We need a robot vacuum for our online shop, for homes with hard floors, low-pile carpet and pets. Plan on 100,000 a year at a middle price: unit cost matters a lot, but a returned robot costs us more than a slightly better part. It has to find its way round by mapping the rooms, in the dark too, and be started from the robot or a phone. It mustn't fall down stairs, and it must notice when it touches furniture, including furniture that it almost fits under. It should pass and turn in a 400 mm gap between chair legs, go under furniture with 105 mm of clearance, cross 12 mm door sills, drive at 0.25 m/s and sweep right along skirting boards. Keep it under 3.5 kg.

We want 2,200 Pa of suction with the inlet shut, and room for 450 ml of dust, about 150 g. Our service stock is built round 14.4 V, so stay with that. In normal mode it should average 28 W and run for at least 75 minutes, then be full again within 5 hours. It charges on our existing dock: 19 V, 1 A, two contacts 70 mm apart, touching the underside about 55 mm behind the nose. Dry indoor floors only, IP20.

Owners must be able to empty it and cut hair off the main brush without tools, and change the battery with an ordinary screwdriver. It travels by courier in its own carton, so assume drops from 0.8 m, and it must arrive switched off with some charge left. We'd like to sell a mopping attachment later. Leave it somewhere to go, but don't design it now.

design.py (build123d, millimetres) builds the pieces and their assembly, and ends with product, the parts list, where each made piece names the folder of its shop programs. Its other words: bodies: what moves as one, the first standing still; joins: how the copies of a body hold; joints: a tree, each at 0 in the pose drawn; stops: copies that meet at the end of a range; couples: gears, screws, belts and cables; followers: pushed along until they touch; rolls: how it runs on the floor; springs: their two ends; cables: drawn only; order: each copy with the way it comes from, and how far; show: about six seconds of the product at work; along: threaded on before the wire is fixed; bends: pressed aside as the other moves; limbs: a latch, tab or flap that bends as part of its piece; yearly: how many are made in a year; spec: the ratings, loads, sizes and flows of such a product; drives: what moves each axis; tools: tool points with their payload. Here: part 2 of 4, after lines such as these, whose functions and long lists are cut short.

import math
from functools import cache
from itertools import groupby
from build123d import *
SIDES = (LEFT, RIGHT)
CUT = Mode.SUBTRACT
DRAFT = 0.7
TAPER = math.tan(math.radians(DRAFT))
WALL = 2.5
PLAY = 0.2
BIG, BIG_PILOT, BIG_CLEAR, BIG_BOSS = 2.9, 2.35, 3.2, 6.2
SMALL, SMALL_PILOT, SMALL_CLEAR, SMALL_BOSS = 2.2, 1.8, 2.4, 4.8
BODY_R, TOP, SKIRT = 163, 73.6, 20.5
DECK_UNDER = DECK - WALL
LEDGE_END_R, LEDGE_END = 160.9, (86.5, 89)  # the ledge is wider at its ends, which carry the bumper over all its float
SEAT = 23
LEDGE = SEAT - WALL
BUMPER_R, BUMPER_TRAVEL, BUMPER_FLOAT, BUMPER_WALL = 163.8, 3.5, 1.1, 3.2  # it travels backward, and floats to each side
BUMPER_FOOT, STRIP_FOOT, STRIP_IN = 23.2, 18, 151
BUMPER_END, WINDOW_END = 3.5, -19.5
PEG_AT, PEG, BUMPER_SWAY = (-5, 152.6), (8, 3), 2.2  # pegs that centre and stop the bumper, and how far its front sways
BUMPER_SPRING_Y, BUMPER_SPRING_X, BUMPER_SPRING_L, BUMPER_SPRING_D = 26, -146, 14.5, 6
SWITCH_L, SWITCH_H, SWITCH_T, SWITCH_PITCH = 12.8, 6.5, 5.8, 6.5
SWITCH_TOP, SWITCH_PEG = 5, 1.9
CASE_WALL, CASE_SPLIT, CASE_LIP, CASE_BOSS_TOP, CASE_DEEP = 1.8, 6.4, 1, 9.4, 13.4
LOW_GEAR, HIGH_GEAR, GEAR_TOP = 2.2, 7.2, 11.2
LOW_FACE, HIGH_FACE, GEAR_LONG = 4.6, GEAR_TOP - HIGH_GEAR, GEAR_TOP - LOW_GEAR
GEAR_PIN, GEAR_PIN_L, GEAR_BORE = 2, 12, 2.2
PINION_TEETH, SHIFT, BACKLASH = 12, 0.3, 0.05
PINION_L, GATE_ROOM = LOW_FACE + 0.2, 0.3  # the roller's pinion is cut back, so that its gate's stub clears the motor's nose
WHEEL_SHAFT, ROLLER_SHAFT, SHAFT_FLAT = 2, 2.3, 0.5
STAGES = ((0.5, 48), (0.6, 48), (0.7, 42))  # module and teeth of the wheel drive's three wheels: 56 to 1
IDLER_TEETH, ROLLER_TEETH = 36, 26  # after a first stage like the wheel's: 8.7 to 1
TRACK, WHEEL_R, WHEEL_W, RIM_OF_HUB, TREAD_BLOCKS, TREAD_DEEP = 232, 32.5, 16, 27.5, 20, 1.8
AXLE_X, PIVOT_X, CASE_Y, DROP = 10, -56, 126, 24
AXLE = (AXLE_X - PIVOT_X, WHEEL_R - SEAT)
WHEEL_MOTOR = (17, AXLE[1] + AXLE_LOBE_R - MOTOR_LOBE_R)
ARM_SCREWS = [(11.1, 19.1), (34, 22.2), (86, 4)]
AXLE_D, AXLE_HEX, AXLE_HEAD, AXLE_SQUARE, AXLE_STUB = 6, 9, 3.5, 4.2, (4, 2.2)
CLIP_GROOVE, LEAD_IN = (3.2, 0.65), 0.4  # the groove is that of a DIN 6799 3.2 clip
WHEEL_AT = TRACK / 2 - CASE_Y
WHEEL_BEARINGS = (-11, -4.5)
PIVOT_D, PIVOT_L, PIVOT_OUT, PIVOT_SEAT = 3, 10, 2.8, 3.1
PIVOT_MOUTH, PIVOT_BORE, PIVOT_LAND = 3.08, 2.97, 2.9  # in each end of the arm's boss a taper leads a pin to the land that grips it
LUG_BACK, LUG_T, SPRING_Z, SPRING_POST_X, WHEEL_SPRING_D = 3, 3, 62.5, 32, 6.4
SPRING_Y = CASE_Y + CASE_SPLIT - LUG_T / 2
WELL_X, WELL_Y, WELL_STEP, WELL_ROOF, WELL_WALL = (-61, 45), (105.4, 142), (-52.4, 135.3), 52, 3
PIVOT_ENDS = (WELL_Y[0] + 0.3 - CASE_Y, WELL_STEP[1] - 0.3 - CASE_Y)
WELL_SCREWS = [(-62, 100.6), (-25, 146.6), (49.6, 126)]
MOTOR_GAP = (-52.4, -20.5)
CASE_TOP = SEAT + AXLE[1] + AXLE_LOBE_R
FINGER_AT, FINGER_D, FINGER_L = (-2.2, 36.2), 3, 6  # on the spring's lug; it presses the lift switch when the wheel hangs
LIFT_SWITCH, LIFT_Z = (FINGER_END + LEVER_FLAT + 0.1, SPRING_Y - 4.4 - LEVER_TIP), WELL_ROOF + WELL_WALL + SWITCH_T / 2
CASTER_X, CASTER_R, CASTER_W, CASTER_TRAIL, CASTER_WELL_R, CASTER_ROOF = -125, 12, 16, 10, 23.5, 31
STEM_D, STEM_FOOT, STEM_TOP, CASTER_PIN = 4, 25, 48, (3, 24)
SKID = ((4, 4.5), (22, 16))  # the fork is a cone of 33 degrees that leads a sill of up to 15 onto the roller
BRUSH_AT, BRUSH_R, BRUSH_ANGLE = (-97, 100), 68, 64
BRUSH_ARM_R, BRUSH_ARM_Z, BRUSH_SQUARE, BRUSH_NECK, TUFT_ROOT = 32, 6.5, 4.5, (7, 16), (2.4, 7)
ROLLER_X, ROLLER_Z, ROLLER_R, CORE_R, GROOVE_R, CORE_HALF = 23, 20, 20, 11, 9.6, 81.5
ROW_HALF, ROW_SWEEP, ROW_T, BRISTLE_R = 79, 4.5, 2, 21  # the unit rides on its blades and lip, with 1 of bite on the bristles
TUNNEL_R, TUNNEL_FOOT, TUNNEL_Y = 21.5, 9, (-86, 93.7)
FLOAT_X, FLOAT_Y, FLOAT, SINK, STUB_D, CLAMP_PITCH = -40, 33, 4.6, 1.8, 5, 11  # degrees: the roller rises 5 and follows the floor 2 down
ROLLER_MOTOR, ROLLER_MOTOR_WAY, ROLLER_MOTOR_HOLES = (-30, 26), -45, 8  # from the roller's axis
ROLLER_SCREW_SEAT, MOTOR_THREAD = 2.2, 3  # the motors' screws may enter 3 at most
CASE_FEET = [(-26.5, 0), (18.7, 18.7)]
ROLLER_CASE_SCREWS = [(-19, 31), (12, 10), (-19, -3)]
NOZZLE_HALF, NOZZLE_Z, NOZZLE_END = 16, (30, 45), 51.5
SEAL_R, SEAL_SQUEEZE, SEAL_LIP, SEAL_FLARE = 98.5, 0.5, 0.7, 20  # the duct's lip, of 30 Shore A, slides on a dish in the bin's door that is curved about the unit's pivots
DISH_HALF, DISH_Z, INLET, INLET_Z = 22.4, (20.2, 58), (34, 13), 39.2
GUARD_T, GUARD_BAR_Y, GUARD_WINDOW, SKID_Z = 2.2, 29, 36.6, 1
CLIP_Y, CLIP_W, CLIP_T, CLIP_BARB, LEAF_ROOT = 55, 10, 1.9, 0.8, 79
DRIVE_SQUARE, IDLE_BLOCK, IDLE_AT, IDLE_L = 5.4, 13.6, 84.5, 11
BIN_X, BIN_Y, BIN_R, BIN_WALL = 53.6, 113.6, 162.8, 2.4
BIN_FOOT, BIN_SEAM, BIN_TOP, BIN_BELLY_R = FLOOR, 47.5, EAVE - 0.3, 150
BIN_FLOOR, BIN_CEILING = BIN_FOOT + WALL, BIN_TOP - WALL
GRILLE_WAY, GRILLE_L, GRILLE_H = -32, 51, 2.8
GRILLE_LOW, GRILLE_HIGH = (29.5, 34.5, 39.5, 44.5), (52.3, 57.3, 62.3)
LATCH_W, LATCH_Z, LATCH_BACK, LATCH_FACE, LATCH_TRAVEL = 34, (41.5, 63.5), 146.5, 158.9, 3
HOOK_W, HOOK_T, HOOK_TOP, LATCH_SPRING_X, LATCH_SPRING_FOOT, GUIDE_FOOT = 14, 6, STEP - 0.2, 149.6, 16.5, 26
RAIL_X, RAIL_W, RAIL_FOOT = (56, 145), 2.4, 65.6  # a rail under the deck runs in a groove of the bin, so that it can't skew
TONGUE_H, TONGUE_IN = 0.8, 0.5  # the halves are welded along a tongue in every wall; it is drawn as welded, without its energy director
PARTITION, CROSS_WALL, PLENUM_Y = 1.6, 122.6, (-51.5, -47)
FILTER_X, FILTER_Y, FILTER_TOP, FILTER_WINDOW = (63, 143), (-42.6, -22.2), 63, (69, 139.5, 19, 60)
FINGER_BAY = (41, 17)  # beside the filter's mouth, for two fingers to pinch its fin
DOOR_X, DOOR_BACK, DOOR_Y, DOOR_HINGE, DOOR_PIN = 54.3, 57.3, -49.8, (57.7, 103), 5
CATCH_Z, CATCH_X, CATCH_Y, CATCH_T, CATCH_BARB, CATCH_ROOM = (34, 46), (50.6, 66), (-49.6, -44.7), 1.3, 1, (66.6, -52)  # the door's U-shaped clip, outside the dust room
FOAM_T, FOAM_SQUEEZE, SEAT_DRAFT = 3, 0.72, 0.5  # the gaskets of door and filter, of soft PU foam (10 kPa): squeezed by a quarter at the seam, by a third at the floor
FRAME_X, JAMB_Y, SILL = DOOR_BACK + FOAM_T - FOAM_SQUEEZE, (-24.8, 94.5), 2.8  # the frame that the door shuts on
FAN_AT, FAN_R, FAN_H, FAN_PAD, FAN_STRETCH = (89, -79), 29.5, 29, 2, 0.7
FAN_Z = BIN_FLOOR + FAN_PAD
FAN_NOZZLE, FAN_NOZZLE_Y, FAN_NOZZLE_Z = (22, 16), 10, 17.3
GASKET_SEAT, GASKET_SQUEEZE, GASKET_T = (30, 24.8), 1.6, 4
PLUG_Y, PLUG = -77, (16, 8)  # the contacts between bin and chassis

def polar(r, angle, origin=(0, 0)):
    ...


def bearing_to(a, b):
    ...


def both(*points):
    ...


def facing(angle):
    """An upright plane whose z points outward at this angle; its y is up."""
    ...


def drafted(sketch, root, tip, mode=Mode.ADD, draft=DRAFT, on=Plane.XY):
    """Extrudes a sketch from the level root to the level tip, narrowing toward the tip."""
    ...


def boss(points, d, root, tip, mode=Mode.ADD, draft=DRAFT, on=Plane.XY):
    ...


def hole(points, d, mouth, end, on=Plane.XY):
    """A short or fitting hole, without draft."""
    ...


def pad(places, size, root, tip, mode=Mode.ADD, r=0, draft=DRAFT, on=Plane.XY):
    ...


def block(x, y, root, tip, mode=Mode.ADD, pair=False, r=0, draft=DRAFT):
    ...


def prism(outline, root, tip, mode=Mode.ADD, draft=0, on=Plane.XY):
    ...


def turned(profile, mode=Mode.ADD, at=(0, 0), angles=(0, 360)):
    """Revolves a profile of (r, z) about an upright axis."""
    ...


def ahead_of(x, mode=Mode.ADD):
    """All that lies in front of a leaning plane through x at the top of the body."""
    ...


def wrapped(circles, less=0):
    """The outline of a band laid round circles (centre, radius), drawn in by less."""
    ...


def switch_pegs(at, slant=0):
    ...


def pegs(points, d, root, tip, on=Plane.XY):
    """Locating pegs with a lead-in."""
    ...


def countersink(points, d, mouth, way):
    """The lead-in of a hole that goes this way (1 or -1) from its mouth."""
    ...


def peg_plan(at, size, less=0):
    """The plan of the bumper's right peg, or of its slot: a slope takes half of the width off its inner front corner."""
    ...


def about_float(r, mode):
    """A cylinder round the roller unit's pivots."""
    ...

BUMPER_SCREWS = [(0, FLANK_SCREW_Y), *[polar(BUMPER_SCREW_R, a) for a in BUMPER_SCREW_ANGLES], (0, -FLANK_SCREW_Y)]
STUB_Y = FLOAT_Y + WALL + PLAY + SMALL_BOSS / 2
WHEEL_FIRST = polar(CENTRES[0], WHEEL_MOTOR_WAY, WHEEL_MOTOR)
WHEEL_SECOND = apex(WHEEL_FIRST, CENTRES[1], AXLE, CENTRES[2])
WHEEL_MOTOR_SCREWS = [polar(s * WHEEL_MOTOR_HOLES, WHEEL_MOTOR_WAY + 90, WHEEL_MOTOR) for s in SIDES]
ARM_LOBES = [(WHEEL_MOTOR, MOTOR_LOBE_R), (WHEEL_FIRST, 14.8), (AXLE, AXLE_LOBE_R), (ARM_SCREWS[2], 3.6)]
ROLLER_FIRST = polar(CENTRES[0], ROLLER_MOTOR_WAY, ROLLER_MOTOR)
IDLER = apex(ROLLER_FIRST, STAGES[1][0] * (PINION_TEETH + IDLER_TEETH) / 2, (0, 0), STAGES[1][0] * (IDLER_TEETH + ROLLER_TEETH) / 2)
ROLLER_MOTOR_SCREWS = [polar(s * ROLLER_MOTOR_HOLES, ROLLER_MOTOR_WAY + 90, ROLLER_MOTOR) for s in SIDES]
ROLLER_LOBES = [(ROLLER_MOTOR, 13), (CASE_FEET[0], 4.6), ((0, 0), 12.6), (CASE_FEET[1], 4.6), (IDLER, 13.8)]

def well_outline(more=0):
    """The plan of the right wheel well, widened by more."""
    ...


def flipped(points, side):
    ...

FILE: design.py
def make_bumper_strip():
    top, relief_r = LEDGE - PLAY, LEDGE_END_R + BUMPER_FLOAT + 2 * PLAY
    with BuildPart() as strip:
        turned([(STRIP_IN, STRIP_FOOT), (BUMPER_R - 0.8, STRIP_FOOT), (BUMPER_R, STRIP_FOOT + 0.8), (BUMPER_R - 0.1, BUMPER_FOOT - 0.3), (BUMPER_R - 0.4, BUMPER_FOOT), (BUMPER_R - 2.1, BUMPER_FOOT), (BUMPER_R - 2.1, top), (STRIP_IN, top)], angles=(80, 280))
        ahead_of(BUMPER_END, Mode.INTERSECT)
        for ends in ((80, 90), (270, 280)):  # clears the wide ends of the chassis' ledge
            turned([(STRIP_IN, top), (relief_r, top), (relief_r, BUMPER_FOOT), (STRIP_IN, BUMPER_FOOT)], CUT, angles=ends)
        boss(BUMPER_SCREWS, SMALL_BOSS, top, BUMPER_FOOT)
        for side in SIDES:
            prism(flipped(peg_plan(PEG_AT, PEG), side), top, BUMPER_FOOT, draft=DRAFT)
        block((WELL_SCREWS[1][0] - 4, WELL_SCREWS[1][0] + 8), (140, 151), STRIP_FOOT, top, CUT, pair=True, draft=0)  # clears a screw of the wheel housing
        pad([(1.5 - BUMPER_R, 0)], (4, 10), BUMPER_FOOT, BUMPER_FOOT - 0.2, CUT, draft=0)  # clears the bumper's gate mark
        hole(BUMPER_SCREWS, SMALL_CLEAR, STRIP_FOOT, BUMPER_FOOT)
        hole(BUMPER_SCREWS, 4.6, STRIP_FOOT, STRIP_FOOT + 1.3)
    return strip.part


# Gears and their cases

def teeth(module, count, shift, root, tip):
    """Extrudes a 20 degree involute spur gear with a tooth on +x."""
    pitch, angle = module * count / 2, math.radians(20)
    base, low, high = pitch * math.cos(angle), pitch + module * (shift - 1.25), pitch + module * (shift + 1)
    involute = lambda a: math.tan(a) - a
    thick = module * (math.pi / 2 + 2 * shift * math.tan(angle)) - BACKLASH
    half = lambda r: math.degrees(thick / 2 / pitch + involute(angle) - involute(math.acos(min(base / r, 1))))
    radii = (low, pitch, high)
    edges = []
    for k in range(count):
        middle = 360 * k / count
        rising, falling = [polar(r, middle - half(r)) for r in radii], [polar(r, middle + half(r)) for r in radii[::-1]]
        edges += [Edge.make_three_point_arc(*rising), Edge.make_line(rising[2], falling[0]), Edge.make_three_point_arc(*falling), Edge.make_line(falling[2], polar(low, middle + 360 / count - half(low)))]
    drafted(Face(Wire(edges)), root, tip, draft=0)


def gear_web(hub_r, rim_r, face, floor):
    """Cores a gear out between its hub and its rim."""
    turned([(hub_r, face), (rim_r, face), (rim_r - 0.3, floor), (hub_r + 0.3, floor)], CUT)


def gear_bore(long):
    hole([(0, 0)], GEAR_BORE, 0, long)
    for mouth, way in ((0, 1), (long, -1)):
        countersink([(0, 0)], GEAR_BORE, mouth, way)


def flatted(d, root, tip, mode=Mode.ADD):
    """The D-cut end of a motor's shaft."""
    with BuildSketch() as plan:
        Circle(d / 2)
        with Locations((d - SHAFT_FLAT, 0)):
            Rectangle(d, d, mode=CUT)
    drafted(plan.sketch, root, tip, mode, 0)


def motor_pinion(shaft, long):
    with BuildPart() as pinion:
        teeth(STAGES[0][0], PINION_TEETH, SHIFT, 0, long)
        flatted(shaft - 0.05, 0, long, CUT)
        boss([(0, 0)], shaft + LEAD_IN, 0, 0.8, CUT, 45)
    return pinion.part


def make_wheel_pinion():
    return motor_pinion(WHEEL_SHAFT, PINION_L)


def make_roller_pinion():
    return motor_pinion(ROLLER_SHAFT, PINION_L - GATE_ROOM)


def make_first_gear():
    with BuildPart() as gear:
        teeth(*STAGES[0], -SHIFT, 0, LOW_FACE)
        teeth(STAGES[1][0], PINION_TEETH, SHIFT, LOW_FACE, GEAR_LONG)
        gear_web(4.6, 9.6, LOW_FACE, 2)
        gear_bore(GEAR_LONG)
    return gear.part


def make_second_gear():
    with BuildPart() as gear:
        teeth(*STAGES[1], -SHIFT, 0, HIGH_FACE)
        teeth(STAGES[2][0], PINION_TEETH, SHIFT, HIGH_FACE, GEAR_LONG)
        gear_web(5.3, 11.6, HIGH_FACE, 2)
        gear_bore(GEAR_LONG)
    return gear.part


def make_output_gear():
    long = LOW_GEAR + LOW_FACE - WHEEL_BEARINGS[1] - 5 - PLAY
    with BuildPart() as gear:
        teeth(*STAGES[2], -SHIFT, 0, LOW_FACE)
        gear_web(4.6, 11.4, LOW_FACE, 2.2)
        boss([(0, 0)], 8.2, LOW_FACE, long, draft=0)
        pad([(0, 0)], (AXLE_SQUARE - 0.06,) * 2, 0, long, CUT, draft=0)
        pad([(0, 0)], (AXLE_SQUARE + 2 * LEAD_IN,) * 2, long, long - 2 * LEAD_IN, CUT, draft=45)
    return gear.part


def make_idler_gear():
    with BuildPart() as gear:
        teeth(STAGES[1][0], IDLER_TEETH, -SHIFT, 0, HIGH_FACE)
        gear_web(2.8, 8.2, HIGH_FACE, 2)
        gear_bore(HIGH_FACE)
    return gear.part


def make_roller_gear():
    with BuildPart() as gear:
        teeth(STAGES[1][0], ROLLER_TEETH, SHIFT, HIGH_GEAR, GEAR_TOP)
        turned([(0, 0), (4.7, 0), (5.02, 0.3), (5.02, 5.9), (6, 5.9), (6, HIGH_GEAR), (0, HIGH_GEAR)])  # seat of a 6800 bearing
        gear_web(2, 5.6, GEAR_TOP, HIGH_GEAR + 2)
        boss([(0, 0)], 3.8, HIGH_GEAR, CASE_DEEP)
        pad([(0, 0)], (DRIVE_SQUARE + 0.3,) * 2, 0, 5.3, CUT)
    return gear.part


def case_tray(lobes, pins, screws):
    """The half of a gear case that carries the motor."""
    drafted(wrapped(lobes), CASE_SPLIT, 0)
    drafted(wrapped(lobes), CASE_SPLIT, CASE_SPLIT + CASE_LIP)
    drafted(wrapped(lobes, CASE_WALL / 2), CASE_SPLIT + CASE_LIP, CASE_SPLIT, CUT)
    drafted(wrapped(lobes, CASE_WALL), CASE_SPLIT, CASE_WALL, CUT)
    boss(pins, 4.6, -0.4, LOW_GEAR - 0.1, draft=0)
    hole(pins, GEAR_PIN, LOW_GEAR, (CASE_DEEP - GEAR_PIN_L) / 2)
    boss(screws, SMALL_BOSS - 0.2, 1, CASE_BOSS_TOP)
    boss(screws, SMALL_PILOT, CASE_BOSS_TOP, CASE_WALL, CUT)


def case_lid(lobes, pins, screws):
    roof = CASE_DEEP - CASE_WALL
    drafted(wrapped(lobes), CASE_SPLIT + CASE_LIP, CASE_DEEP)
    drafted(wrapped(lobes, CASE_WALL / 2 + 0.05), CASE_SPLIT + CASE_LIP, CASE_SPLIT + 0.1)
    drafted(wrapped(lobes, CASE_WALL + 0.05), CASE_SPLIT, roof, CUT)
    boss(screws, SMALL_BOSS + 0.1, CASE_SPLIT, CASE_BOSS_TOP, CUT)
    boss(screws, SMALL_BOSS - 0.2, roof, CASE_BOSS_TOP)
    boss(pins, 4.6, GEAR_TOP + 0.1, CASE_DEEP + 0.4, draft=0)
    hole(pins, GEAR_PIN + 0.05, GEAR_TOP, (CASE_DEEP + GEAR_PIN_L) / 2 + 0.1)
    countersink(pins, GEAR_PIN + 0.05, GEAR_TOP + 0.1, 1)
    boss(screws, SMALL_CLEAR + 0.1, CASE_BOSS_TOP, CASE_DEEP, CUT)
    motor, keeper = [lobes[0][0]], LOW_GEAR + LOW_FACE + 0.6  # a tube that keeps the pinion on its shaft
    boss(motor, 5.2, roof, keeper)
    boss(motor, 3.2, keeper, CASE_DEEP - 0.9, CUT)


def mirrored(piece):
    with BuildPart() as other:
        add(mirror(piece, Plane.XZ, mode=Mode.PRIVATE))
    return other.part


# Wheel modules

@cache
def make_left_gear_case():
    low, high = WHEEL_BEARINGS
    hook = SPRING_Z - SEAT
    with BuildPart() as gussets:  # tie the pivot's boss to the case
        prism([(1, -3.3), (27, -7.7), (27, -5.1), (1, -0.7)], CASE_SPLIT, PIVOT_ENDS[0], draft=DRAFT)
        prism([(0, -CASE_SPLIT), (28, -CASE_SPLIT), (28, 0), (0, -PIVOT_ENDS[0] - 2)], -10, 10, Mode.INTERSECT, on=Plane.XZ.rotated((180, 0, 0)))
        prism([(1.8, 0), (10, 7.2), (8.4, 9), (0.2, 1.8)], CASE_SPLIT, 0, draft=DRAFT)
    with BuildPart() as case:
        with BuildSketch(Plane.XY.offset(CASE_SPLIT - LUG_T)):  # web with the pivot's eye and the spring's lug
            Polygon((-3.8, 0), (2, -3), (26, -7), (16, 22), (LUG_BACK, 28.4), (LUG_BACK, hook + 3.4), (-3.8, hook + 3.4), align=None)
            with Locations((-0.4, hook)):
                Circle(1.2, mode=CUT)
        extrude(amount=LUG_T)
        add(gussets.part)
        boss([FINGER_AT], FINGER_D, CASE_SPLIT - LUG_T, CASE_SPLIT - LUG_T - FINGER_L)
        case_tray(ARM_LOBES, [WHEEL_FIRST, WHEEL_SECOND], ARM_SCREWS)
        boss([(0, 0)], 7.8, CASE_SPLIT, PIVOT_ENDS[0])
        boss([(0, 0)], 7, CASE_SPLIT, PIVOT_ENDS[1])
        for end, way in zip(PIVOT_ENDS, (1, -1)):
            boss([(0, 0)], PIVOT_D - 0.7, end, sum(PIVOT_ENDS) / 2, CUT)
            hole([(0, 0)], PIVOT_BORE, end, end + way * (PIVOT_L - PIVOT_OUT))
            boss([(0, 0)], PIVOT_MOUTH, end, end + way * (PIVOT_L - PIVOT_OUT - PIVOT_LAND), CUT, SEAT_DRAFT)
            countersink([(0, 0)], PIVOT_MOUTH, end, way)
        boss([AXLE], 17, 1, low)
        turned([(0, low), (6.7, low), (6.47, low + 2.2), (6.47, low + 5), (5.5, low + 5), (5.7, high), (6.47, high), (6.47, high + 2.8), (6.8, CASE_WALL), (0, CASE_WALL)], CUT, AXLE)  # seats of two 686 bearings
        hole([WHEEL_MOTOR], 6.5, 0, CASE_WALL)
        hole(WHEEL_MOTOR_SCREWS, 2.2, 0, CASE_WALL)
    return case.part


def make_right_gear_case():
    return mirrored(make_left_gear_case())


@cache
def make_left_gear_cover():
    with BuildPart() as cover:
        case_lid(ARM_LOBES, [WHEEL_FIRST, WHEEL_SECOND], ARM_SCREWS)
    return cover.part


def make_right_gear_cover():
    return mirrored(make_left_gear_cover())


@cache
def make_right_wheel_housing():
    roof = WELL_ROOF + WELL_WALL
    drop = math.radians(DROP)
    lug_stop = PIVOT_X + LUG_BACK / math.cos(drop) + (roof - SEAT) * math.tan(drop)
    post = [(SPRING_POST_X, SPRING_Y)]
    arch_y = (WELL_Y[0] + (WELL_ROOF - SEAT) * TAPER, CASE_Y - 0.2)
    with BuildPart() as arch:
        boss([(AXLE_X, WHEEL_R)], 2 * WHEEL_R + 7, -100, -130, draft=0, on=Plane.XZ)
        block((-30, 50), (arch_y[0] - WELL_WALL + 0.1, arch_y[1] + 1.7), WELL_ROOF + 1, TOP, Mode.INTERSECT)
    with BuildPart() as room:
        boss([(AXLE_X, WHEEL_R)], 2 * WHEEL_R + 3, -100, -130, draft=0, on=Plane.XZ)
        block((-30, 50), (arch_y[0] + 0.1, arch_y[1]), WELL_ROOF - 1, TOP, Mode.INTERSECT)
    with BuildPart() as housing:
        prism(well_outline(WELL_WALL), SEAT, roof, draft=DRAFT)
        add(arch.part)
        boss(WELL_SCREWS, BIG_BOSS, SEAT, SEAT + 11)
        pegs(switch_pegs(LIFT_SWITCH), SWITCH_PEG, roof, roof + SWITCH_T)
        boss(post, 3.8, WELL_ROOF + 1, DECK_UNDER - 0.6)
        boss(post, 6, WELL_ROOF + 1, SPRING_Z - 3.5)
        pad([(SPRING_POST_X + 4.5, SPRING_Y)], (9, 2.2), WELL_ROOF + 1, SPRING_Z - 0.8)  # props the post just under the spring's hook
        pad([(PIVOT_X + 11, WELL_STEP[1] + 0.3)], (30, 1.5), WELL_ROOF + 1, SPRING_Z + 1)  # keeps leads off the lug and the spring
        pad([(PIVOT_X, y) for y in (WELL_Y[0] - 3.4, WELL_STEP[1] + 3.4)], (6, 2.2), SEAT, SEAT + 4)  # shut in the pivot's pins
        prism(well_outline(), SEAT, WELL_ROOF, CUT, DRAFT)
        add(room.part, mode=CUT)
        pad([(AXLE_X - 4, SPRING_Y + 1)], (3, 6), WELL_ROOF + 1, CASE_TOP, draft=0)  # the arm's upper stop
        block((PIVOT_X - 4.4, PIVOT_X), (SPRING_Y - FINGER_L - 2, SPRING_Y), WELL_ROOF, roof, CUT, draft=0)  # lets the finger through
        block((PIVOT_X - 4.4, lug_stop), (SPRING_Y - 2, SPRING_Y + 2), WELL_ROOF, roof, CUT, draft=0)
        block(MOTOR_GAP, (100, 108), SEAT, WELL_ROOF - 0.5, CUT)
        hole([(PIVOT_X, SEAT)], PIVOT_SEAT, 2.8 - WELL_Y[0], -WELL_STEP[1] - 2.9, Plane.XZ)
        boss(WELL_SCREWS, BIG_PILOT, SEAT, SEAT + 9, CUT)
    return housing.part


def make_left_wheel_housing():
    return mirrored(make_right_wheel_housing())


def hub_rim():
    """The rim's outside, crowned so that the tyre can't leave it."""
    half = WHEEL_W / 2
    return [(RIM_OF_HUB - 0.4, -half), (RIM_OF_HUB, 0), (RIM_OF_HUB - 0.4, half)]


@cache
def make_wheel_hub():
    half, nose, bore = WHEEL_W / 2, WHEEL_BEARINGS[0] - WHEEL_AT, AXLE_D / 2 - 0.04  # pressed on, so that the wheel can't rock
    with BuildPart() as hub:
        turned([(bore, -half), *hub_rim(), (RIM_OF_HUB - 2, half), (RIM_OF_HUB - 2.3, 2 - half), (7.1, 2 - half), (7, nose - 2.2), (4.2, nose - 2.2), (4.1, nose), (bore, nose)])
        pad([Rot(0, 0, a) * Pos(16.6, 0) for a in range(0, 360, 60)], (20, 1.3), 1 - half, nose - 2.6)
        with BuildSketch() as socket_plan:
            RegularPolygon(AXLE_HEX / 2 + AXLE_HEAD * TAPER - 0.04, 6, major_radius=False)
        drafted(socket_plan.sketch, -half, AXLE_HEAD - half, CUT)
        countersink([(0, 0)], 2 * bore, AXLE_HEAD - half, 1)
        hole([polar(17.5, a + 30) for a in range(0, 360, 60)], 8, -half, 2 - half)
    return hub.part


def make_tyre():
    half, base = WHEEL_W / 2, WHEEL_R - TREAD_DEEP
    with BuildPart() as tyre:
        turned([*hub_rim(), (WHEEL_R - 0.7, half), (WHEEL_R - 0.1, half - 1), (WHEEL_R, 0), (WHEEL_R - 0.1, 1 - half), (WHEEL_R - 0.7, -half)])
        for side in SIDES:  # two rows of blocks, staggered
            pad([Rot(0, 0, (k + 0.25 * side + 0.25) * 360 / TREAD_BLOCKS) * Pos(base + 2, 0) for k in range(TREAD_BLOCKS)], (4.2, 4), side * (half + 0.1), side * 0.8, CUT)
    return tyre.part


AXLE_FOOT, AXLE_SHOULDER, AXLE_END = WHEEL_AT - WHEEL_W / 2, WHEEL_BEARINGS[1] + 5, LOW_GEAR + LOW_FACE
AXLE_NOSE = [(AXLE_D / 2, AXLE_END - 1), (AXLE_SQUARE / 2 + 0.1, AXLE_END)]  # the square's corners lead into hub, bearings and gear


def make_wheel_axle():
    with BuildPart() as axle:
        with BuildSketch(Plane.XY.offset(AXLE_FOOT)):
            RegularPolygon(AXLE_HEX / 2, 6, major_radius=False)
        extrude(amount=AXLE_HEAD)
        boss([(0, 0)], AXLE_D, AXLE_FOOT + AXLE_HEAD, AXLE_SHOULDER, draft=0)  # seat of the 686 bearings
        pad([(0, 0)], (AXLE_SQUARE,) * 2, AXLE_SHOULDER, AXLE_END, draft=0)
        boss([(0, 0)], CLIP_GROOVE[0], AXLE_END, AXLE_END + CLIP_GROOVE[1], draft=0)
        pegs([(0, 0)], AXLE_STUB[0], AXLE_END + CLIP_GROOVE[1], AXLE_END + AXLE_STUB[1])
        turned([*AXLE_NOSE, (AXLE_D, AXLE_END), (AXLE_D, AXLE_NOSE[0][1])], CUT)
    return axle.part


def coil(outer, wire, length):
    with BuildPart() as spring:
        boss([(0, 0)], outer, 0, length, draft=0)
        hole([(0, 0)], outer - 2 * wire, 0, length)
    return spring.part


WHEEL_SPRING_X = (PIVOT_X + LUG_BACK, SPRING_POST_X - 1.8)
WHEEL_SPRING = (WHEEL_SPRING_D, 0.8, WHEEL_SPRING_X[1] - WHEEL_SPRING_X[0])
BUMPER_SPRING = (BUMPER_SPRING_D, 0.45, BUMPER_SPRING_L)
LATCH_SPRING = (6, 0.6, LATCH_Z[0] + 0.1 - LATCH_SPRING_FOOT)


def make_wheel_spring():
    return coil(*WHEEL_SPRING)


def make_bumper_spring():
    return coil(*BUMPER_SPRING)


def make_latch_spring():
    return coil(*LATCH_SPRING)


# Caster

STEM_HEAD, CLIP_Z = (6.4, 1.2), STEM_TOP - 2.4
HOOD_FRONT, HOOD_Y, HOOD_WALL = -3.7, CASTER_PIN[1] / 2 + 0.4, 1.9
LEG_Y, THROAT = (CASTER_W / 2 + 0.1, CASTER_W / 2 + 2.4), 2.6


def caster_skid(top, mode=Mode.ADD):
    (_, toe), (r, brim) = SKID
    turned([(0, toe), *SKID, (r - (top - brim) * TAPER, top), (0, top)], mode)


def caster_hollow(mode=Mode.ADD):
    """The room under the hood; its walls keep the roller's pin in."""
    block((HOOD_FRONT, 30), (-HOOD_Y, HOOD_Y), SKID[0][1] - 1, STEM_FOOT, mode)


def make_caster_fork():
    (toe_r, toe), (r, brim) = SKID
    x, z, pin = CASTER_TRAIL, CASTER_R, CASTER_PIN[0] / 2
    with BuildPart() as legs:  # the pin snaps into them, so that the roller pulls out by hand
        block((0, 2 * x), LEG_Y, STEM_FOOT + 0.5, z - 2.8, pair=True)
        prism([(x - 6.5, STEM_FOOT + 1), (x - pin - 1.4, z + 2), (x - pin - 1.2, z - 3), (x + pin + 1.2, z - 3), (x + pin + 1.4, z + 2), (x + 6.5, STEM_FOOT + 1)], -HOOD_Y, HOOD_Y, Mode.INTERSECT, on=Plane.XZ)
        hole([(x, z)], 2 * pin + 0.04, -HOOD_Y, HOOD_Y, Plane.XZ)
        throat = [(THROAT / 2, z), (THROAT / 2, z - 1.3), (pin + 0.4, z - 3)]
        prism([(x + s * w, h) for s in SIDES for w, h in throat[::s]], -HOOD_Y, HOOD_Y, CUT, on=Plane.XZ)
    with BuildPart() as fork:
        turned([(0, toe), *SKID, (r, brim + 2.6), (r - 1.6, brim + 2.6), (r - 1.65, brim + 1.2), (toe_r - 0.6, toe + 2), (0, toe + 2)])
        block((HOOD_FRONT - HOOD_WALL, 30), (-HOOD_Y - HOOD_WALL, HOOD_Y + HOOD_WALL), toe, STEM_FOOT + 2.4)
        caster_skid(CASTER_ROOF, Mode.INTERSECT)
        caster_hollow(CUT)
        add(legs.part)
        boss([(0, 0)], STEM_D + 5, STEM_FOOT + 1, CASTER_ROOF - 0.5)
        boss([(0, 0)], STEM_D + 1.6, CASTER_ROOF - 0.5, CASTER_ROOF, draft=0)  # a small thrust face, so that it swivels lightly
        hole([(0, 0)], STEM_D - 0.08, STEM_FOOT, CASTER_ROOF)
        countersink([(0, 0)], STEM_D - 0.08, STEM_FOOT, 1)
    return fork.part

def make_caster_roller():
    half, bore = CASTER_W / 2, CASTER_PIN[0] / 2 + 0.1
    with BuildPart() as roller:
        with BuildSketch(Plane.XZ):
            with BuildLine():
                ThreePointArc((CASTER_R - 1.8, -half + 0.3), (CASTER_R, 0), (CASTER_R - 1.8, half - 0.3))
                for side in SIDES:
                    Polyline(*flipped([(CASTER_R - 1.8, half - 0.3), (CASTER_R - 3, half - 0.3), (CASTER_R - 3.2, 1), (bore + 1.9, 1), (bore + 1.7, half), (bore + LEAD_IN, half), (bore, half - LEAD_IN), (bore, 0)], side))
            make_face()
        revolve(axis=Axis.Z)
    return roller.part


def make_caster_stem():
    r, groove, head, foot, above = STEM_D / 2, CLIP_GROOVE[0] / 2, STEM_HEAD[0] / 2, STEM_FOOT - STEM_HEAD[1], CLIP_Z + CLIP_GROOVE[1]
    with BuildPart() as stem:
        turned([(0, foot), (head, foot), (head, STEM_FOOT), (r, STEM_FOOT), (r, CLIP_Z), (groove, CLIP_Z), (groove, above), (r, above), (r, STEM_TOP - 0.4), (r - 0.4, STEM_TOP), (0, STEM_TOP)])
    return stem.part


# Side brushes

BRUSH_SEAT = BRUSH_NECK[0] - 1.5  # of the screw that holds the hub on its shaft
BRUSH_FLANGE_R, BRUSH_RING_R = 8.6, 11  # the hub's flange, and the rubber round it


def brush_hub_outside():
    z, top = BRUSH_ARM_Z, BRUSH_NECK[1]
    turned([(0, z - 3), (5, z - 3), (5.1, z - 0.8), (BRUSH_FLANGE_R, z - 0.8), (BRUSH_FLANGE_R, z + 0.8), (4.7, z + 0.8), (4.6, top), (0, top)])


@cache
def make_brush_hub():
    floor, top = BRUSH_NECK
    with BuildPart() as hub:
        brush_hub_outside()
        pad([Rot(0, 0, a) * Pos(BRUSH_FLANGE_R, 0) for a in range(30, 360, 60)], (4, 3), BRUSH_ARM_Z - 1, BRUSH_ARM_Z + 1, CUT, draft=0)  # notches that key the rubber
        pad([(0, 0)], (BRUSH_SQUARE + 0.25,) * 2, top, floor, CUT, draft=0.5)
        pad([(0, 0)], (BRUSH_SQUARE + 2 * LEAD_IN + 0.2,) * 2, top, top - 2 * LEAD_IN, CUT, draft=45)
        hole([(0, 0)], SMALL_CLEAR, BRUSH_SEAT, floor)
        hole([(0, 0)], SMALL_BOSS, 0, BRUSH_SEAT)
    return hub.part


def make_brush_arms():
    z = BRUSH_ARM_Z
    with BuildPart() as arms:
        turned([(4, z - 2.4), (9, z - 2.4), (10.6, z - 1.5), (BRUSH_RING_R, z), (BRUSH_RING_R - 0.1, z + 2.4), (4, z + 2.4)])
        for side in SIDES:
            boss([(0, z)], 4.6, side * 9, side * BRUSH_ARM_R, draft=0, on=Plane.YZ)
            hole([(0, z)], TUFT_ROOT[0], side * BRUSH_ARM_R, side * (BRUSH_ARM_R - TUFT_ROOT[1]), Plane.YZ)
        add(make_brush_hub(), mode=CUT)
    return arms.part


def make_bristle_tuft():
    d, long = TUFT_ROOT
    with BuildPart() as tuft:
        with BuildSketch(Plane.YZ.offset(BRUSH_ARM_R)):
            with Locations((0, BRUSH_ARM_Z)):
                Rectangle(3, d + 0.2)
        with BuildSketch(Plane.YZ.offset(BRUSH_R)):
            with Locations((0, 0.7)):
                Rectangle(5.4, 1.4)
        loft()
        boss([(0, BRUSH_ARM_Z)], d, BRUSH_ARM_R, BRUSH_ARM_R - long, draft=0, on=Plane.YZ)
    return tuft.part


# Roller unit

def tunnel(r, skirt_r, y, mode=Mode.ADD):
    with BuildSketch(Plane.XZ.offset(-y[0])) as section:
        with BuildLine():
            ThreePointArc((ROLLER_X - r, ROLLER_Z), (ROLLER_X, ROLLER_Z + r), (ROLLER_X + r, ROLLER_Z))
            Polyline((ROLLER_X + r, ROLLER_Z), (ROLLER_X + skirt_r, TUNNEL_FOOT), (ROLLER_X - skirt_r, TUNNEL_FOOT), (ROLLER_X - r, ROLLER_Z))
        make_face()
    extrude(section.sketch, y[1] - y[0], dir=(0, 1, 0), mode=mode)


NOZZLE_AT, NOZZLE = [(0, sum(NOZZLE_Z) / 2)], (2 * NOZZLE_HALF, NOZZLE_Z[1] - NOZZLE_Z[0])
CLIP_X = TUNNEL_R + WALL + 1


def nozzle_bore(mode=Mode.ADD):
    pad(NOZZLE_AT, NOZZLE, NOZZLE_END + 1, ROLLER_X + 3, mode, r=3, on=Plane.YZ)


@cache
def make_roller_housing():
    outer, top = TUNNEL_R + WALL, ROLLER_Z + TUNNEL_R + WALL
    (left, right), feet = TUNNEL_Y, [(ROLLER_X + x, ROLLER_Z + z) for x, z in CASE_FEET]
    with BuildPart() as room:
        tunnel(TUNNEL_R, TUNNEL_R + 0.15, TUNNEL_Y)
        block((-20, 60), (left + 1.6, right - 2), TUNNEL_FOOT, top, Mode.INTERSECT)
    with BuildPart() as arms:
        for tip in (top, TUNNEL_FOOT):
            block((FLOAT_X - 5, ROLLER_X - 5), (FLOAT_Y - 0.3, FLOAT_Y + WALL), ROLLER_Z, tip, pair=True)
        prism([(FLOAT_X - 3.4, ROLLER_Z - 3), (ROLLER_X - 5, ROLLER_Z - 3), (ROLLER_X - 5, top - 4), (FLOAT_X - 3.4, ROLLER_Z + 3)], -50, 50, Mode.INTERSECT, on=Plane.XZ)
    with BuildPart() as housing:
        tunnel(outer, outer - 0.15, TUNNEL_Y)
        prism([(right, ROLLER_Z), (right - 0.35, top + 1), (right + 1, top + 1), (right + 1, 0), (right - 0.28, 0)], -10, 60, CUT, on=Plane.YZ)
        add(arms.part)
        for side in SIDES:
            boss([(FLOAT_X, ROLLER_Z)], STUB_D, side * (FLOAT_Y + 1), side * (STUB_Y + 2.5), draft=0, on=Plane.XZ)
        # bosses for the gear case
        boss(feet, SMALL_BOSS, -left, -left - 8, draft=0, on=Plane.XZ)
        prism([(feet[0][0], ROLLER_Z - 2), (2, ROLLER_Z - 3), (2, ROLLER_Z + 3), (feet[0][0], ROLLER_Z + 2)], -left, -left - 8, on=Plane.XZ)
        prism([(feet[1][0] - 2.4, feet[1][1]), (feet[1][0] - 2.8, 30), (feet[1][0] + 2.8, 28), (feet[1][0] + 2.4, feet[1][1])], -left, -left - 8, on=Plane.XZ)
        pad(NOZZLE_AT, [v + 4.4 for v in NOZZLE], ROLLER_X - 1, NOZZLE_END, r=5, on=Plane.YZ)
        prism([(ROLLER_X - 1, top), (ROLLER_X + 1, top + 4), (ROLLER_X - 1, top + 4)], -30, 30, CUT, on=Plane.XZ)
        pad(both((ROLLER_X, CLIP_Y)), (2 * CLIP_X, CLIP_W + 2), ROLLER_Z, ROLLER_Z - 2, draft=0)  # ledges for the guard's clips
        add(room.part, mode=CUT)
        nozzle_bore(CUT)
        # slots for the roller's ends
        slot = IDLE_BLOCK / 2 + 0.1
        with BuildSketch(Plane.XZ):
            with BuildLine():
                ThreePointArc((ROLLER_X - slot, ROLLER_Z), (ROLLER_X, ROLLER_Z + slot), (ROLLER_X + slot, ROLLER_Z))
                Polyline((ROLLER_X + slot, ROLLER_Z), (ROLLER_X + slot + 0.15, TUNNEL_FOOT), (ROLLER_X - slot - 0.15, TUNNEL_FOOT), (ROLLER_X - slot, ROLLER_Z))
            make_face()
        extrude(amount=100, both=True, mode=CUT)
        boss(feet, SMALL_PILOT, -left, -left - 6, CUT, on=Plane.XZ)
    return housing.part


SEAL_ROOT = NOZZLE_END - 4


def seal_cone(less, start, mode=Mode.ADD):
    """The flare of the duct's lip, drawn in by less, from start past the nozzle's end."""
    more = start * math.tan(math.radians(SEAL_FLARE)) - less
    pad(NOZZLE_AT, [v + 6.6 + 2 * more for v in NOZZLE], NOZZLE_END + start, NOZZLE_END + 10, mode, 6 + more, -SEAL_FLARE, Plane.YZ)


def make_duct_seal():
    with BuildPart() as seal:
        pad(NOZZLE_AT, [v + 6.6 for v in NOZZLE], NOZZLE_END, SEAL_ROOT, r=6, on=Plane.YZ)
        seal_cone(0, 0)
        seal_cone(SEAL_LIP, 0.8, CUT)
        pad(NOZZLE_AT, [v + 3.7 for v in NOZZLE], SEAL_ROOT, NOZZLE_END, CUT, r=4.65, on=Plane.YZ)
        pad(NOZZLE_AT, [v + 1 for v in NOZZLE], NOZZLE_END, NOZZLE_END + 1, CUT, r=3.5, draft=0, on=Plane.YZ)
        about_float(SEAL_R + SEAL_SQUEEZE, Mode.INTERSECT)
    return seal.part


def make_pivot_clamp():
    with BuildPart() as clamp:
        with BuildSketch():
            SlotCenterToCenter(CLAMP_PITCH, SMALL_BOSS)
        extrude(amount=1.8)
        hole([(s * CLAMP_PITCH / 2, 0) for s in SIDES], SMALL_CLEAR, 0, 1.8)
    return clamp.part


def make_roller_gear_case():
    with BuildPart() as case:
        case_tray(ROLLER_LOBES, [ROLLER_FIRST, IDLER], ROLLER_CASE_SCREWS)
        boss([(0, 0)], 22.2, 1, 6, draft=1.5)
        boss([polar(3, bearing_to(ROLLER_FIRST, IDLER), IDLER)], 2.4, 1, HIGH_GEAR - 0.1)  # keeps the idler in its plane
        turned([(0, 0), (7.4, 0), (7.5, 0.9), (9.47, 0.9), (9.47, 3.5), (9.7, 6), (0, 6)], CUT)  # seat of a 6800 bearing
        hole([ROLLER_MOTOR], 10.1, 0, CASE_WALL)
        boss(ROLLER_MOTOR_SCREWS, 5.2, CASE_WALL, ROLLER_SCREW_SEAT, draft=10)
        hole(ROLLER_MOTOR_SCREWS, 2.8, 0, ROLLER_SCREW_SEAT)
        hole(CASE_FEET, SMALL_CLEAR, 0, CASE_WALL)
        block((-40, 40), (-20, 20), -1, 0, CUT, draft=0)
        block((-40, 40), (10, 40), -1, 0, CUT, draft=0)
    return case.part


def make_roller_gear_cover():
    with BuildPart() as cover:
        case_lid(ROLLER_LOBES, [ROLLER_FIRST, IDLER], ROLLER_CASE_SCREWS)
        hole([(0, 0)], 4, GEAR_TOP, CASE_DEEP)
    return cover.part


def row_plan(thick):
    """A row of the roller seen from outside: a V with its point in the middle."""
    line = [(ROW_SWEEP, -ROW_HALF), (-ROW_SWEEP, 0), (ROW_SWEEP, ROW_HALF)]
    return [(x - thick / 2, z) for x, z in line] + [(x + thick / 2, z) for x, z in line[::-1]]


def row(thick, r):
    prism(row_plan(thick), 4, r + 1, on=Plane.YZ)
    turned([(GROOVE_R, -CORE_HALF), (r, -CORE_HALF), (r, CORE_HALF), (GROOVE_R, CORE_HALF)], Mode.INTERSECT)


def row_gaps(places, wide, floor):
    for z in places:
        turned([(floor, z - wide / 2), (BRISTLE_R + 1, z - wide / 2), (BRISTLE_R + 1, z + wide / 2), (floor, z + wide / 2)], CUT)


def make_roller_blade():
    with BuildPart() as blade:
        row(ROW_T, ROLLER_R)
        row_gaps([s * GUARD_BAR_Y for s in SIDES], 5, 12.5)
    return blade.part


def make_bristle_row():
    with BuildPart() as bristles:
        row(ROW_T, BRISTLE_R)
        row_gaps([s * GUARD_BAR_Y for s in SIDES], 5, 12.5)
        row_gaps([s * z for s in SIDES for z in (3, 9, 15, 21, 37, 43, 49, 55, 61, 67, 73)], 1.4, 12.5)
    return bristles.part


CORE_BORE, CAP_PLUG = 17, 7


def make_roller_core():
    with BuildPart() as groove:
        row(ROW_T, ROLLER_R)
    with BuildPart() as core:
        boss([(0, 0)], 2 * CORE_R, -CORE_HALF, CORE_HALF, draft=0)
        add([groove.part.rotate(Axis.Z, a) for a in range(0, 360, 90)], mode=CUT)
        for side in SIDES:
            boss([(0, 0)], CORE_BORE, side * CORE_HALF, side * 1.2, CUT)
    return core.part


def roller_cap():
    boss([(0, 0)], 2 * CORE_R - 0.8, 0, 2, draft=0)
    boss([(0, 0)], CORE_BORE - 0.1, 0, -CAP_PLUG)
    boss([(0, 0)], CORE_BORE - 3.6, -CAP_PLUG, 0, CUT)


def make_drive_cap():
    with BuildPart() as cap:
        roller_cap()
        tip = -TUNNEL_Y[0] + 5 - CORE_HALF
        pad([(0, 0)], (DRIVE_SQUARE + 0.1,) * 2, 2, tip)
        boss([(0, 0)], 2.6, 0, tip - 1.5, CUT)
    return cap.part


def make_idle_cap():
    with BuildPart() as cap:
        roller_cap()
        boss([(0, 0)], 6.4, 0, -CAP_PLUG)
        boss([(0, 0)], 5, 2, IDLE_AT - CORE_HALF, draft=0)
        hole([(0, 0)], 2.95, 4, 1 - CAP_PLUG)
    return cap.part


def make_bearing_block():
    with BuildPart() as holder:
        with BuildSketch() as plan:
            Circle(IDLE_BLOCK / 2)
            with Locations((0, IDLE_BLOCK / 4)):
                Rectangle(IDLE_BLOCK, IDLE_BLOCK / 2)
        extrude(amount=IDLE_L, taper=DRAFT)
        turned([(0, 0), (5.15, 0), (4.97, 1.2), (4.97, 4), (0, 4)], CUT)  # seat of a 623 bearing
        boss([(0, 0)], 8.6, 4, IDLE_L - 1.8, CUT)
    return holder.part


GUARD_FOOT = TUNNEL_FOOT - GUARD_T
LIP_X = ROLLER_X + 20


def clip_windows(mode=Mode.ADD):
    """The room under each barb; its roof is square, so that no pull cams it off its ledge."""
    window = [(-2, GUARD_FOOT), (0.4, GUARD_FOOT), (PLAY, ROLLER_Z + 0.05), (-1.8, ROLLER_Z + 0.05)]
    for way in SIDES:
        for side in SIDES:
            prism([(ROLLER_X + way * (CLIP_X + x), z) for x, z in window], side * (CLIP_Y - CLIP_W / 2 - 0.5), side * (CLIP_Y + CLIP_W / 2 + 0.5), mode, on=Plane.XZ)


def make_roller_guard():
    end, arm, barb, clip = IDLE_AT + IDLE_L + PLAY, CLIP_X + 0.4, CLIP_X - CLIP_BARB, (CLIP_Y - CLIP_W / 2, CLIP_Y + CLIP_W / 2)
    leaf = (ROLLER_X - arm - CLIP_T, ROLLER_X - arm)
    with BuildPart() as skids:  # close the ends of the suction mouth, and keep the roller from sinking into carpet
        block((ROLLER_X - 26, ROLLER_X + 26), (CORE_HALF + 1.8, CORE_HALF + 4), GUARD_FOOT, SKID_Z, pair=True)
        prism([(ROLLER_X - 25, GUARD_FOOT), (ROLLER_X - 10, SKID_Z), (ROLLER_X + 18, SKID_Z), (ROLLER_X + 25, GUARD_FOOT)], -100, 100, Mode.INTERSECT, on=Plane.XZ)
    with BuildPart() as guard:
        block((ROLLER_X - 28.4, ROLLER_X + 27.2), (TUNNEL_Y[0] + PLAY, end + 2), TUNNEL_FOOT, GUARD_FOOT, draft=0)
        chamfer(guard.edges().group_by(Axis.Z)[0].sort_by(Axis.X)[0], 1)
        pad([(ROLLER_X, 0)], (GUARD_WINDOW, 2 * CORE_HALF + 2), GUARD_FOOT, TUNNEL_FOOT, CUT, r=3, draft=0)
        for side in SIDES:  # bars that keep cables out
            prism([(ROLLER_X - 23, GUARD_FOOT), (ROLLER_X - 18, GUARD_FOOT - 2.4), (LIP_X, GUARD_FOOT - 2.4), (LIP_X, GUARD_FOOT)], side * GUARD_BAR_Y - 1, side * GUARD_BAR_Y + 1, on=Plane.XZ)
        block((LIP_X - 1.6, LIP_X), (-CORE_HALF, CORE_HALF), GUARD_FOOT, GUARD_FOOT - 2.8, draft=0)
        add(skids.part)
        # saddle and stop of the bearing block
        block((ROLLER_X - 5, ROLLER_X + 5), (IDLE_AT + 1, IDLE_AT + 3), TUNNEL_FOOT, ROLLER_Z - IDLE_BLOCK / 2)
        block((ROLLER_X - 6, ROLLER_X + 6), (end - 0.1, end + 2), TUNNEL_FOOT, ROLLER_Z + 3)
        for y in (TUNNEL_Y[0] + 2.6, TUNNEL_Y[1] - 3):  # lugs that locate the guard in the housing's corners
            pad([(ROLLER_X + s * (TUNNEL_R - 1.5), y) for s in SIDES], (3, 1.6), TUNNEL_FOOT, TUNNEL_FOOT + 3)
        # two hooks at the rear; at the front two catches on leaf springs, which a finger pushes off by their tabs
        block((ROLLER_X - 30, ROLLER_X - barb + PLAY), (clip[0] - 1.5, LEAF_ROOT), GUARD_FOOT, TUNNEL_FOOT, CUT, pair=True, draft=0)
        block(leaf, (clip[0], LEAF_ROOT + 5), GUARD_FOOT, ROLLER_Z - 3.6, pair=True)
        block(leaf, clip, GUARD_FOOT, GUARD_FOOT - 3, pair=True)
        for way, back in ((-1, arm + CLIP_T), (1, arm + 1.6)):
            block([ROLLER_X + way * x for x in (barb - 0.17, back)], clip, GUARD_FOOT, ROLLER_Z + 4, pair=True)
            lead_in = [(barb - 0.4, ROLLER_Z + 0.5), (arm + 0.4, ROLLER_Z + 4.3), (barb - 0.4, ROLLER_Z + 4.3)]
            prism([(ROLLER_X + way * x, z) for x, z in lead_in], -CLIP_Y - CLIP_W, CLIP_Y + CLIP_W, CUT, on=Plane.XZ)
        clip_windows(CUT)
    return guard.part


GUARD_LIP = (2 * CORE_HALF, GUARD_FOOT, 1)


def make_guard_lip():
    with BuildPart() as lip:
        pad([(0, 0)], GUARD_LIP[:2], 0, GUARD_LIP[2], draft=0)
    return lip.part


# Bin

def bin_plan(outline, less):
    with BuildSketch() as plan:
        Polygon(*outline, align=None)
        Circle(BIN_R - less, mode=Mode.INTERSECT)
    return plan.sketch


def bin_rooms():
    """The plans of the dust room, the filter's slot, the fan room, the exhaust room, and the chambers of the latch, the hinge and the door's catch."""
    front, side, far, p = BIN_X + BIN_WALL, BIN_Y - BIN_WALL, 170, PARTITION
    (x0, x1), (y0, y1), (catch_x, catch_y) = FILTER_X, FILTER_Y, CATCH_ROOM
    frame, hinge_x, hinge_y = FRAME_X + p, DOOR_HINGE[0] + 3.9, DOOR_HINGE[1] - 3.7
    chamber_x, chamber_y, guide_x, guide_y = LATCH_BACK - 1.5, LATCH_W / 2 + 4.2, LATCH_FACE - 2.2, LATCH_W / 2 + 0.6
    half_chamber = [(chamber_x, guide_y), (guide_x, guide_y), (guide_x, chamber_y), (far, chamber_y)]
    half_around = [(far, chamber_y + p), (guide_x - p, chamber_y + p), (guide_x - p, guide_y + p)]
    cross = [(CROSS_WALL - 7.6, -side), (CROSS_WALL - 7.6, -99), (CROSS_WALL, -91.4), (CROSS_WALL, PLENUM_Y[0]), (x1, PLENUM_Y[1])]  # the wall between fan room and exhaust room
    behind = [(cross[0][0] + p, -side), (cross[1][0] + p, -99.7), (CROSS_WALL + p, -92.1), (CROSS_WALL + p, PLENUM_Y[0] - 1.3), (chamber_x, PLENUM_Y[1] - 1.2)]
    return [bin_plan(outline, BIN_WALL) for outline in (
        [(frame, y1 + p), (chamber_x - p, y1 + p), (chamber_x - p, guide_y + p), *half_around[::-1], (far, side), (hinge_x + p, side), (hinge_x + p, hinge_y - p), (frame, hinge_y - p)],
        [(x0, y0), (x1, y0), (x1, y1), (x0, y1)],
        [(front, -side), *cross, (x1, y0 - p), (catch_x + p, y0 - p), (catch_x + p, catch_y - p), (front, catch_y - p)],
        [(far, -side), *flipped(half_around, -1), (chamber_x, -guide_y - p), *behind[::-1]],
        [*flipped(half_chamber, -1), *half_chamber[::-1]],
        [(front, hinge_y), (hinge_x, hinge_y), (hinge_x, side), (front, side)],
        [(front, catch_y), (catch_x, catch_y), (catch_x, y0 - p), (front, y0 - p)])]


def weld_tongue(less, mode=Mode.ADD):
    """The tongue on the base's walls, or with less taken off its sides its groove in the top's."""
    skin, nozzle = less + 0.4, FAN_AT[1] + FAN_NOZZLE_Y
    openings = [((BIN_X, FRAME_X), (DOOR_Y, DOOR_HINGE[1] + 4.1)), ((BIN_X, FRAME_X + PARTITION + 0.4), JAMB_Y), (FILTER_WINDOW[:2], (FILTER_Y[0] - 2, FILTER_Y[1] + 2)),
                ((LATCH_FACE, BODY_R), (-LATCH_W / 2 - 0.4, LATCH_W / 2 + 0.4)), ((CROSS_WALL - 1, CROSS_WALL + 3), (nozzle - GASKET_SEAT[0] / 2 - 0.1, nozzle + GASKET_SEAT[0] / 2 + 0.1)),
                ((BIN_X, BIN_X + 3), (PLUG_Y - PLUG[0] / 2 - 1.7, PLUG_Y + PLUG[0] / 2 + 1.7))]
    with BuildSketch() as plan:
        add(bin_plan([(BIN_X + skin, skin - BIN_Y), (170, skin - BIN_Y), (170, BIN_Y - skin), (BIN_X + skin, BIN_Y - skin)], skin))
        add([offset(room, less, kind=Kind.INTERSECTION, mode=Mode.PRIVATE) for room in bin_rooms()], mode=CUT)
        for x, y in openings:
            with Locations((sum(x) / 2, sum(y) / 2)):
                Rectangle(x[1] - x[0] + 2 * less, y[1] - y[0] + 2 * less, mode=CUT)
    drafted(plan.sketch, BIN_SEAM, BIN_SEAM + TONGUE_H, mode, 0)


def grille(heights):
    with BuildPart() as slots:
        pad([(0, z) for z in heights], (GRILLE_L + 0.2, GRILLE_H + 0.1), BIN_R + 1, BIN_R - 6, r=GRILLE_H / 2 - 0.1, on=facing(GRILLE_WAY))
    return slots.part


def door_recess(inner_end, mode=Mode.ADD):
    block((BIN_X - 1, FRAME_X), (DOOR_Y, DOOR_HINGE[1] + 4.1), BIN_SEAM, inner_end, mode, draft=SEAT_DRAFT)


def bin_half(end, inner_end, belly):
    """What both halves share: walls and rooms, and the openings that the seam runs through."""
    up = end > BIN_SEAM
    with BuildPart() as rooms:
        dust, slot, *others = bin_rooms()
        drafted(slot, BIN_SEAM, end if up else inner_end, draft=SEAT_DRAFT)
        for plan in (dust, *others):
            drafted(plan, BIN_SEAM, inner_end)
        if belly:
            turned([(0, BIN_FLOOR), (BIN_BELLY_R - 0.7, BIN_FLOOR), (BIN_R + 0.5, SKIRT + 3.4), (BIN_R + 0.5, TOP), (0, TOP)], Mode.INTERSECT)
    drafted(bin_plan([(BIN_X, -BIN_Y), (170, -BIN_Y), (170, BIN_Y), (BIN_X, BIN_Y)], 0), BIN_SEAM, end)
    if belly:
        turned([(0, BIN_FOOT), (BIN_BELLY_R, BIN_FOOT), (BIN_R + 0.5, SKIRT + 0.3), (BIN_R + 0.5, TOP), (0, TOP)], Mode.INTERSECT)
    add(rooms.part, mode=CUT)
    door_recess(inner_end, CUT)
    sill = inner_end + (-SILL if up else SILL)
    block((FRAME_X - 2, FRAME_X + PARTITION + 0.4), JAMB_Y, BIN_SEAM, sill, CUT)
    block((FRAME_X - 2, FRAME_X + 4), (FILTER_Y[1] + PARTITION, JAMB_Y[1]), BIN_SEAM, sill, CUT)
    hole([DOOR_HINGE], DOOR_PIN + PLAY, inner_end, end)
    block(FILTER_WINDOW[:2], (FILTER_Y[0] - 3, FILTER_Y[1] + 3), BIN_SEAM, FILTER_WINDOW[2 + up], CUT)
    pad([(BIN_R, 0)], (8, LATCH_W + 0.8), BIN_SEAM, LATCH_Z[1] + 0.2 if up else LATCH_Z[0] - LATCH_TRAVEL - PLAY, CUT)


@cache
def make_bin_base():
    wall, face = FILTER_Y[1], FILTER_BACK + HEPA_T
    with BuildPart() as base:
        bin_half(BIN_FOOT, BIN_FLOOR, True)
        weld_tongue(TONGUE_IN)
        add(grille(GRILLE_LOW), mode=CUT)
        # fan seat, latch spring's tube, and the ramps that press the filter on its gasket as it comes home
        pad([Pos(*FAN_AT) * Rot(0, 0, a) * Pos(FAN_R + FAN_PAD + 0.9, 0) for a in (50, 112, 228)], (1.6, 6), BIN_FLOOR - 1, BIN_FLOOR + 4)
        pad([(CROSS_WALL, FAN_AT[1] + FAN_NOZZLE_Y)], (6, GASKET_SEAT[0] + 0.2), BIN_SEAM, BIN_SEAM - GASKET_SEAT[1], CUT)
        block((LATCH_BACK - 2.4, LATCH_SPRING_X + 4.9), (-4.9, 4.9), BIN_FLOOR - 0.2, LATCH_Z[0] + 0.1 - LATCH_TRAVEL, r=1)
        boss([(LATCH_SPRING_X, 0)], 6.8, LATCH_Z[0], LATCH_SPRING_FOOT, CUT)
        for x in (FILTER_AT[0] + s * 30 for s in SIDES):
            prism([(wall, BIN_FLOOR - 1), (wall, FILTER_WINDOW[2]), (face, BIN_FLOOR + 0.6), (face, BIN_FLOOR - 1)], x - 1, x + 1, on=Plane.YZ)
    return base.part


@cache
def make_bin_top():
    half = RAIL_W / 2 + 0.15
    groove = [(BIN_X - 1, half + 3), (BIN_X + 9, half), (RAIL_X[1] + 1, half)]
    with BuildPart() as top:
        bin_half(BIN_TOP, BIN_CEILING, False)
        weld_tongue(TONGUE_IN - 0.05, CUT)
        add(grille(GRILLE_HIGH), mode=CUT)
        # ribs on the fan's pad, the rail's groove, and ways for contacts, filter and hook
        pad([Pos(*FAN_AT) * Rot(0, 0, a) * Pos(FAN_R - 2, 0) for a in (50, 112, 228, 315)], (6, 1.7), BIN_CEILING + 1, FAN_Z + FAN_H + FAN_PAD - 0.4)
        block((FRAME_X + 0.5, RAIL_X[1] - 0.5), (-half - 1.8, half + 1.8), BIN_CEILING + 1, BIN_CEILING - 1.2, draft=0)
        prism([*groove, *flipped(groove, -1)[::-1]], BIN_TOP, RAIL_FOOT - PLAY, CUT)
        pad([(BIN_X + 1, PLUG_Y)], (5, PLUG[0] + 0.3), BIN_SEAM, BIN_SEAM + PLUG[1], CUT)
        pad([(BIN_X, PLUG_Y)], (2.2, PLUG[0] + 3.4), BIN_SEAM, BIN_SEAM + PLUG[1], CUT)
        block((FILTER_AT[0] - FINGER_BAY[0] / 2, FILTER_AT[0] + FINGER_BAY[0] / 2), (FILTER_Y[1] - 1, FILTER_Y[1] + FINGER_BAY[1]), BIN_SEAM, BIN_TOP, CUT, draft=SEAT_DRAFT)
        filter_mouth(0.6 - MOUTH_DRAFT, BIN_TOP, BIN_TOP - 0.7, CUT, 45, FILTER_AT)
        block((LATCH_FACE - HOOK_T - 0.05, LATCH_FACE + 0.35), (-HOOK_W / 2 - PLAY, HOOK_W / 2 + PLAY), BIN_CEILING, BIN_TOP, CUT, draft=0)
    return top.part


FILTER_AT = (sum(FILTER_X) / 2, sum(FILTER_Y) / 2)
FILTER_SLOT, MOUTH_DRAFT = (FILTER_X[1] - FILTER_X[0], FILTER_Y[1] - FILTER_Y[0]), (BIN_TOP - BIN_SEAM) * math.tan(math.radians(SEAT_DRAFT))
FILTER, FILTER_BACK = (FILTER_SLOT[0] - 1, FILTER_TOP - BIN_FLOOR), FILTER_Y[0] + FOAM_T - FOAM_SQUEEZE
HEPA_T, PREFILTER_T, PLEAT_PITCH = 16.5, 2.4, 2.4  # with its gasket the cassette is 0.5 thinner than the mouth; 320 cm2 of paper
FIN_T, FIN_TOP = 2.4, BIN_TOP - 1.5  # the cassette's fin is its grip and its key, and wedges its upper edge on the gasket
PREFILTER, FILTER_OPEN = [v - 4 for v in FILTER], [v - 6 for v in FILTER]


def filter_mouth(more, root, tip, mode=Mode.ADD, draft=0, at=(0, 0)):
    """The filter's slot with the finger bay beside it, grown by more."""
    half = [(FILTER_SLOT[0] / 2 + more, -FILTER_SLOT[1] / 2 - more), (FILTER_SLOT[0] / 2 + more, FILTER_SLOT[1] / 2 + more),
            (FINGER_BAY[0] / 2 + more, FILTER_SLOT[1] / 2 + more), (FINGER_BAY[0] / 2 + more, FILTER_SLOT[1] / 2 + FINGER_BAY[1] + more)]
    prism([(at[0] + s * x, at[1] + y) for s in (1, -1) for x, y in half[::s]], root, tip, mode, draft)


def fin_room(mode=Mode.ADD):
    block((-FIN_T / 2 - 1, FIN_T / 2 + 1), (-1, FILTER_SLOT[1] + FINGER_BAY[1]), -6, FIN_TOP - FILTER_TOP + PLAY, mode)


def make_filter_cover():
    high, bay_y = BIN_TOP - FILTER_TOP, (FILTER_SLOT[1] + FINGER_BAY[1]) / 2 - 0.4
    with BuildPart() as cover:
        filter_mouth(0.25 - MOUTH_DRAFT, high, high - WALL)
        pad([(0, s * 4 - 2) for s in SIDES], (FILTER[0] - 8, 2), high - WALL, 0, draft=0)  # ribs that keep the cassette down
        pad([(0, bay_y)], [v - 0.6 for v in FINGER_BAY], high - WALL, -5, r=2, draft=2)
        pad([(s * (FINGER_BAY[0] / 4 + 1), bay_y) for s in SIDES], (FINGER_BAY[0] / 2 - 5.2, FINGER_BAY[1] - 3), high, -3.7, CUT, r=1.5, draft=2)  # cups to pinch it by
        fin_room(CUT)
    return cover.part


def make_filter_gasket():
    with BuildPart() as gasket:
        pad([(0, 0)], FILTER, 0, FOAM_T, draft=0)
        pad([(0, 0)], FILTER_OPEN, 0, FOAM_T, CUT, draft=0)
    return gasket.part


DOOR_GASKET_WINDOW = (JAMB_Y[1] - JAMB_Y[0], BIN_CEILING - BIN_FLOOR - 2 * SILL)
DOOR_GASKET = (DOOR_GASKET_WINDOW[0] + 9, BIN_CEILING - BIN_FLOOR - 2 * PLAY)


def make_door_gasket():
    with BuildPart() as gasket:
        pad([(0, 0)], DOOR_GASKET, 0, FOAM_T, draft=0)
        pad([(0, 0)], DOOR_GASKET_WINDOW, 0, FOAM_T, CUT, draft=0)
    return gasket.part


def dish(more, deeper, mode=Mode.ADD):
    """The hollow in the door that the duct's lip slides in, grown by more at its sides and by deeper at its floor."""
    with BuildPart() as hollow:
        pad([(0, sum(DISH_Z) / 2)], (2 * (DISH_HALF + more), DISH_Z[1] - DISH_Z[0] + 2 * more), DOOR_X, DOOR_X + 8, on=Plane.YZ)
        about_float(SEAL_R + deeper, Mode.INTERSECT)
    add(hollow.part, mode=mode)


CATCH_FACE = BIN_X + BIN_WALL + PLAY
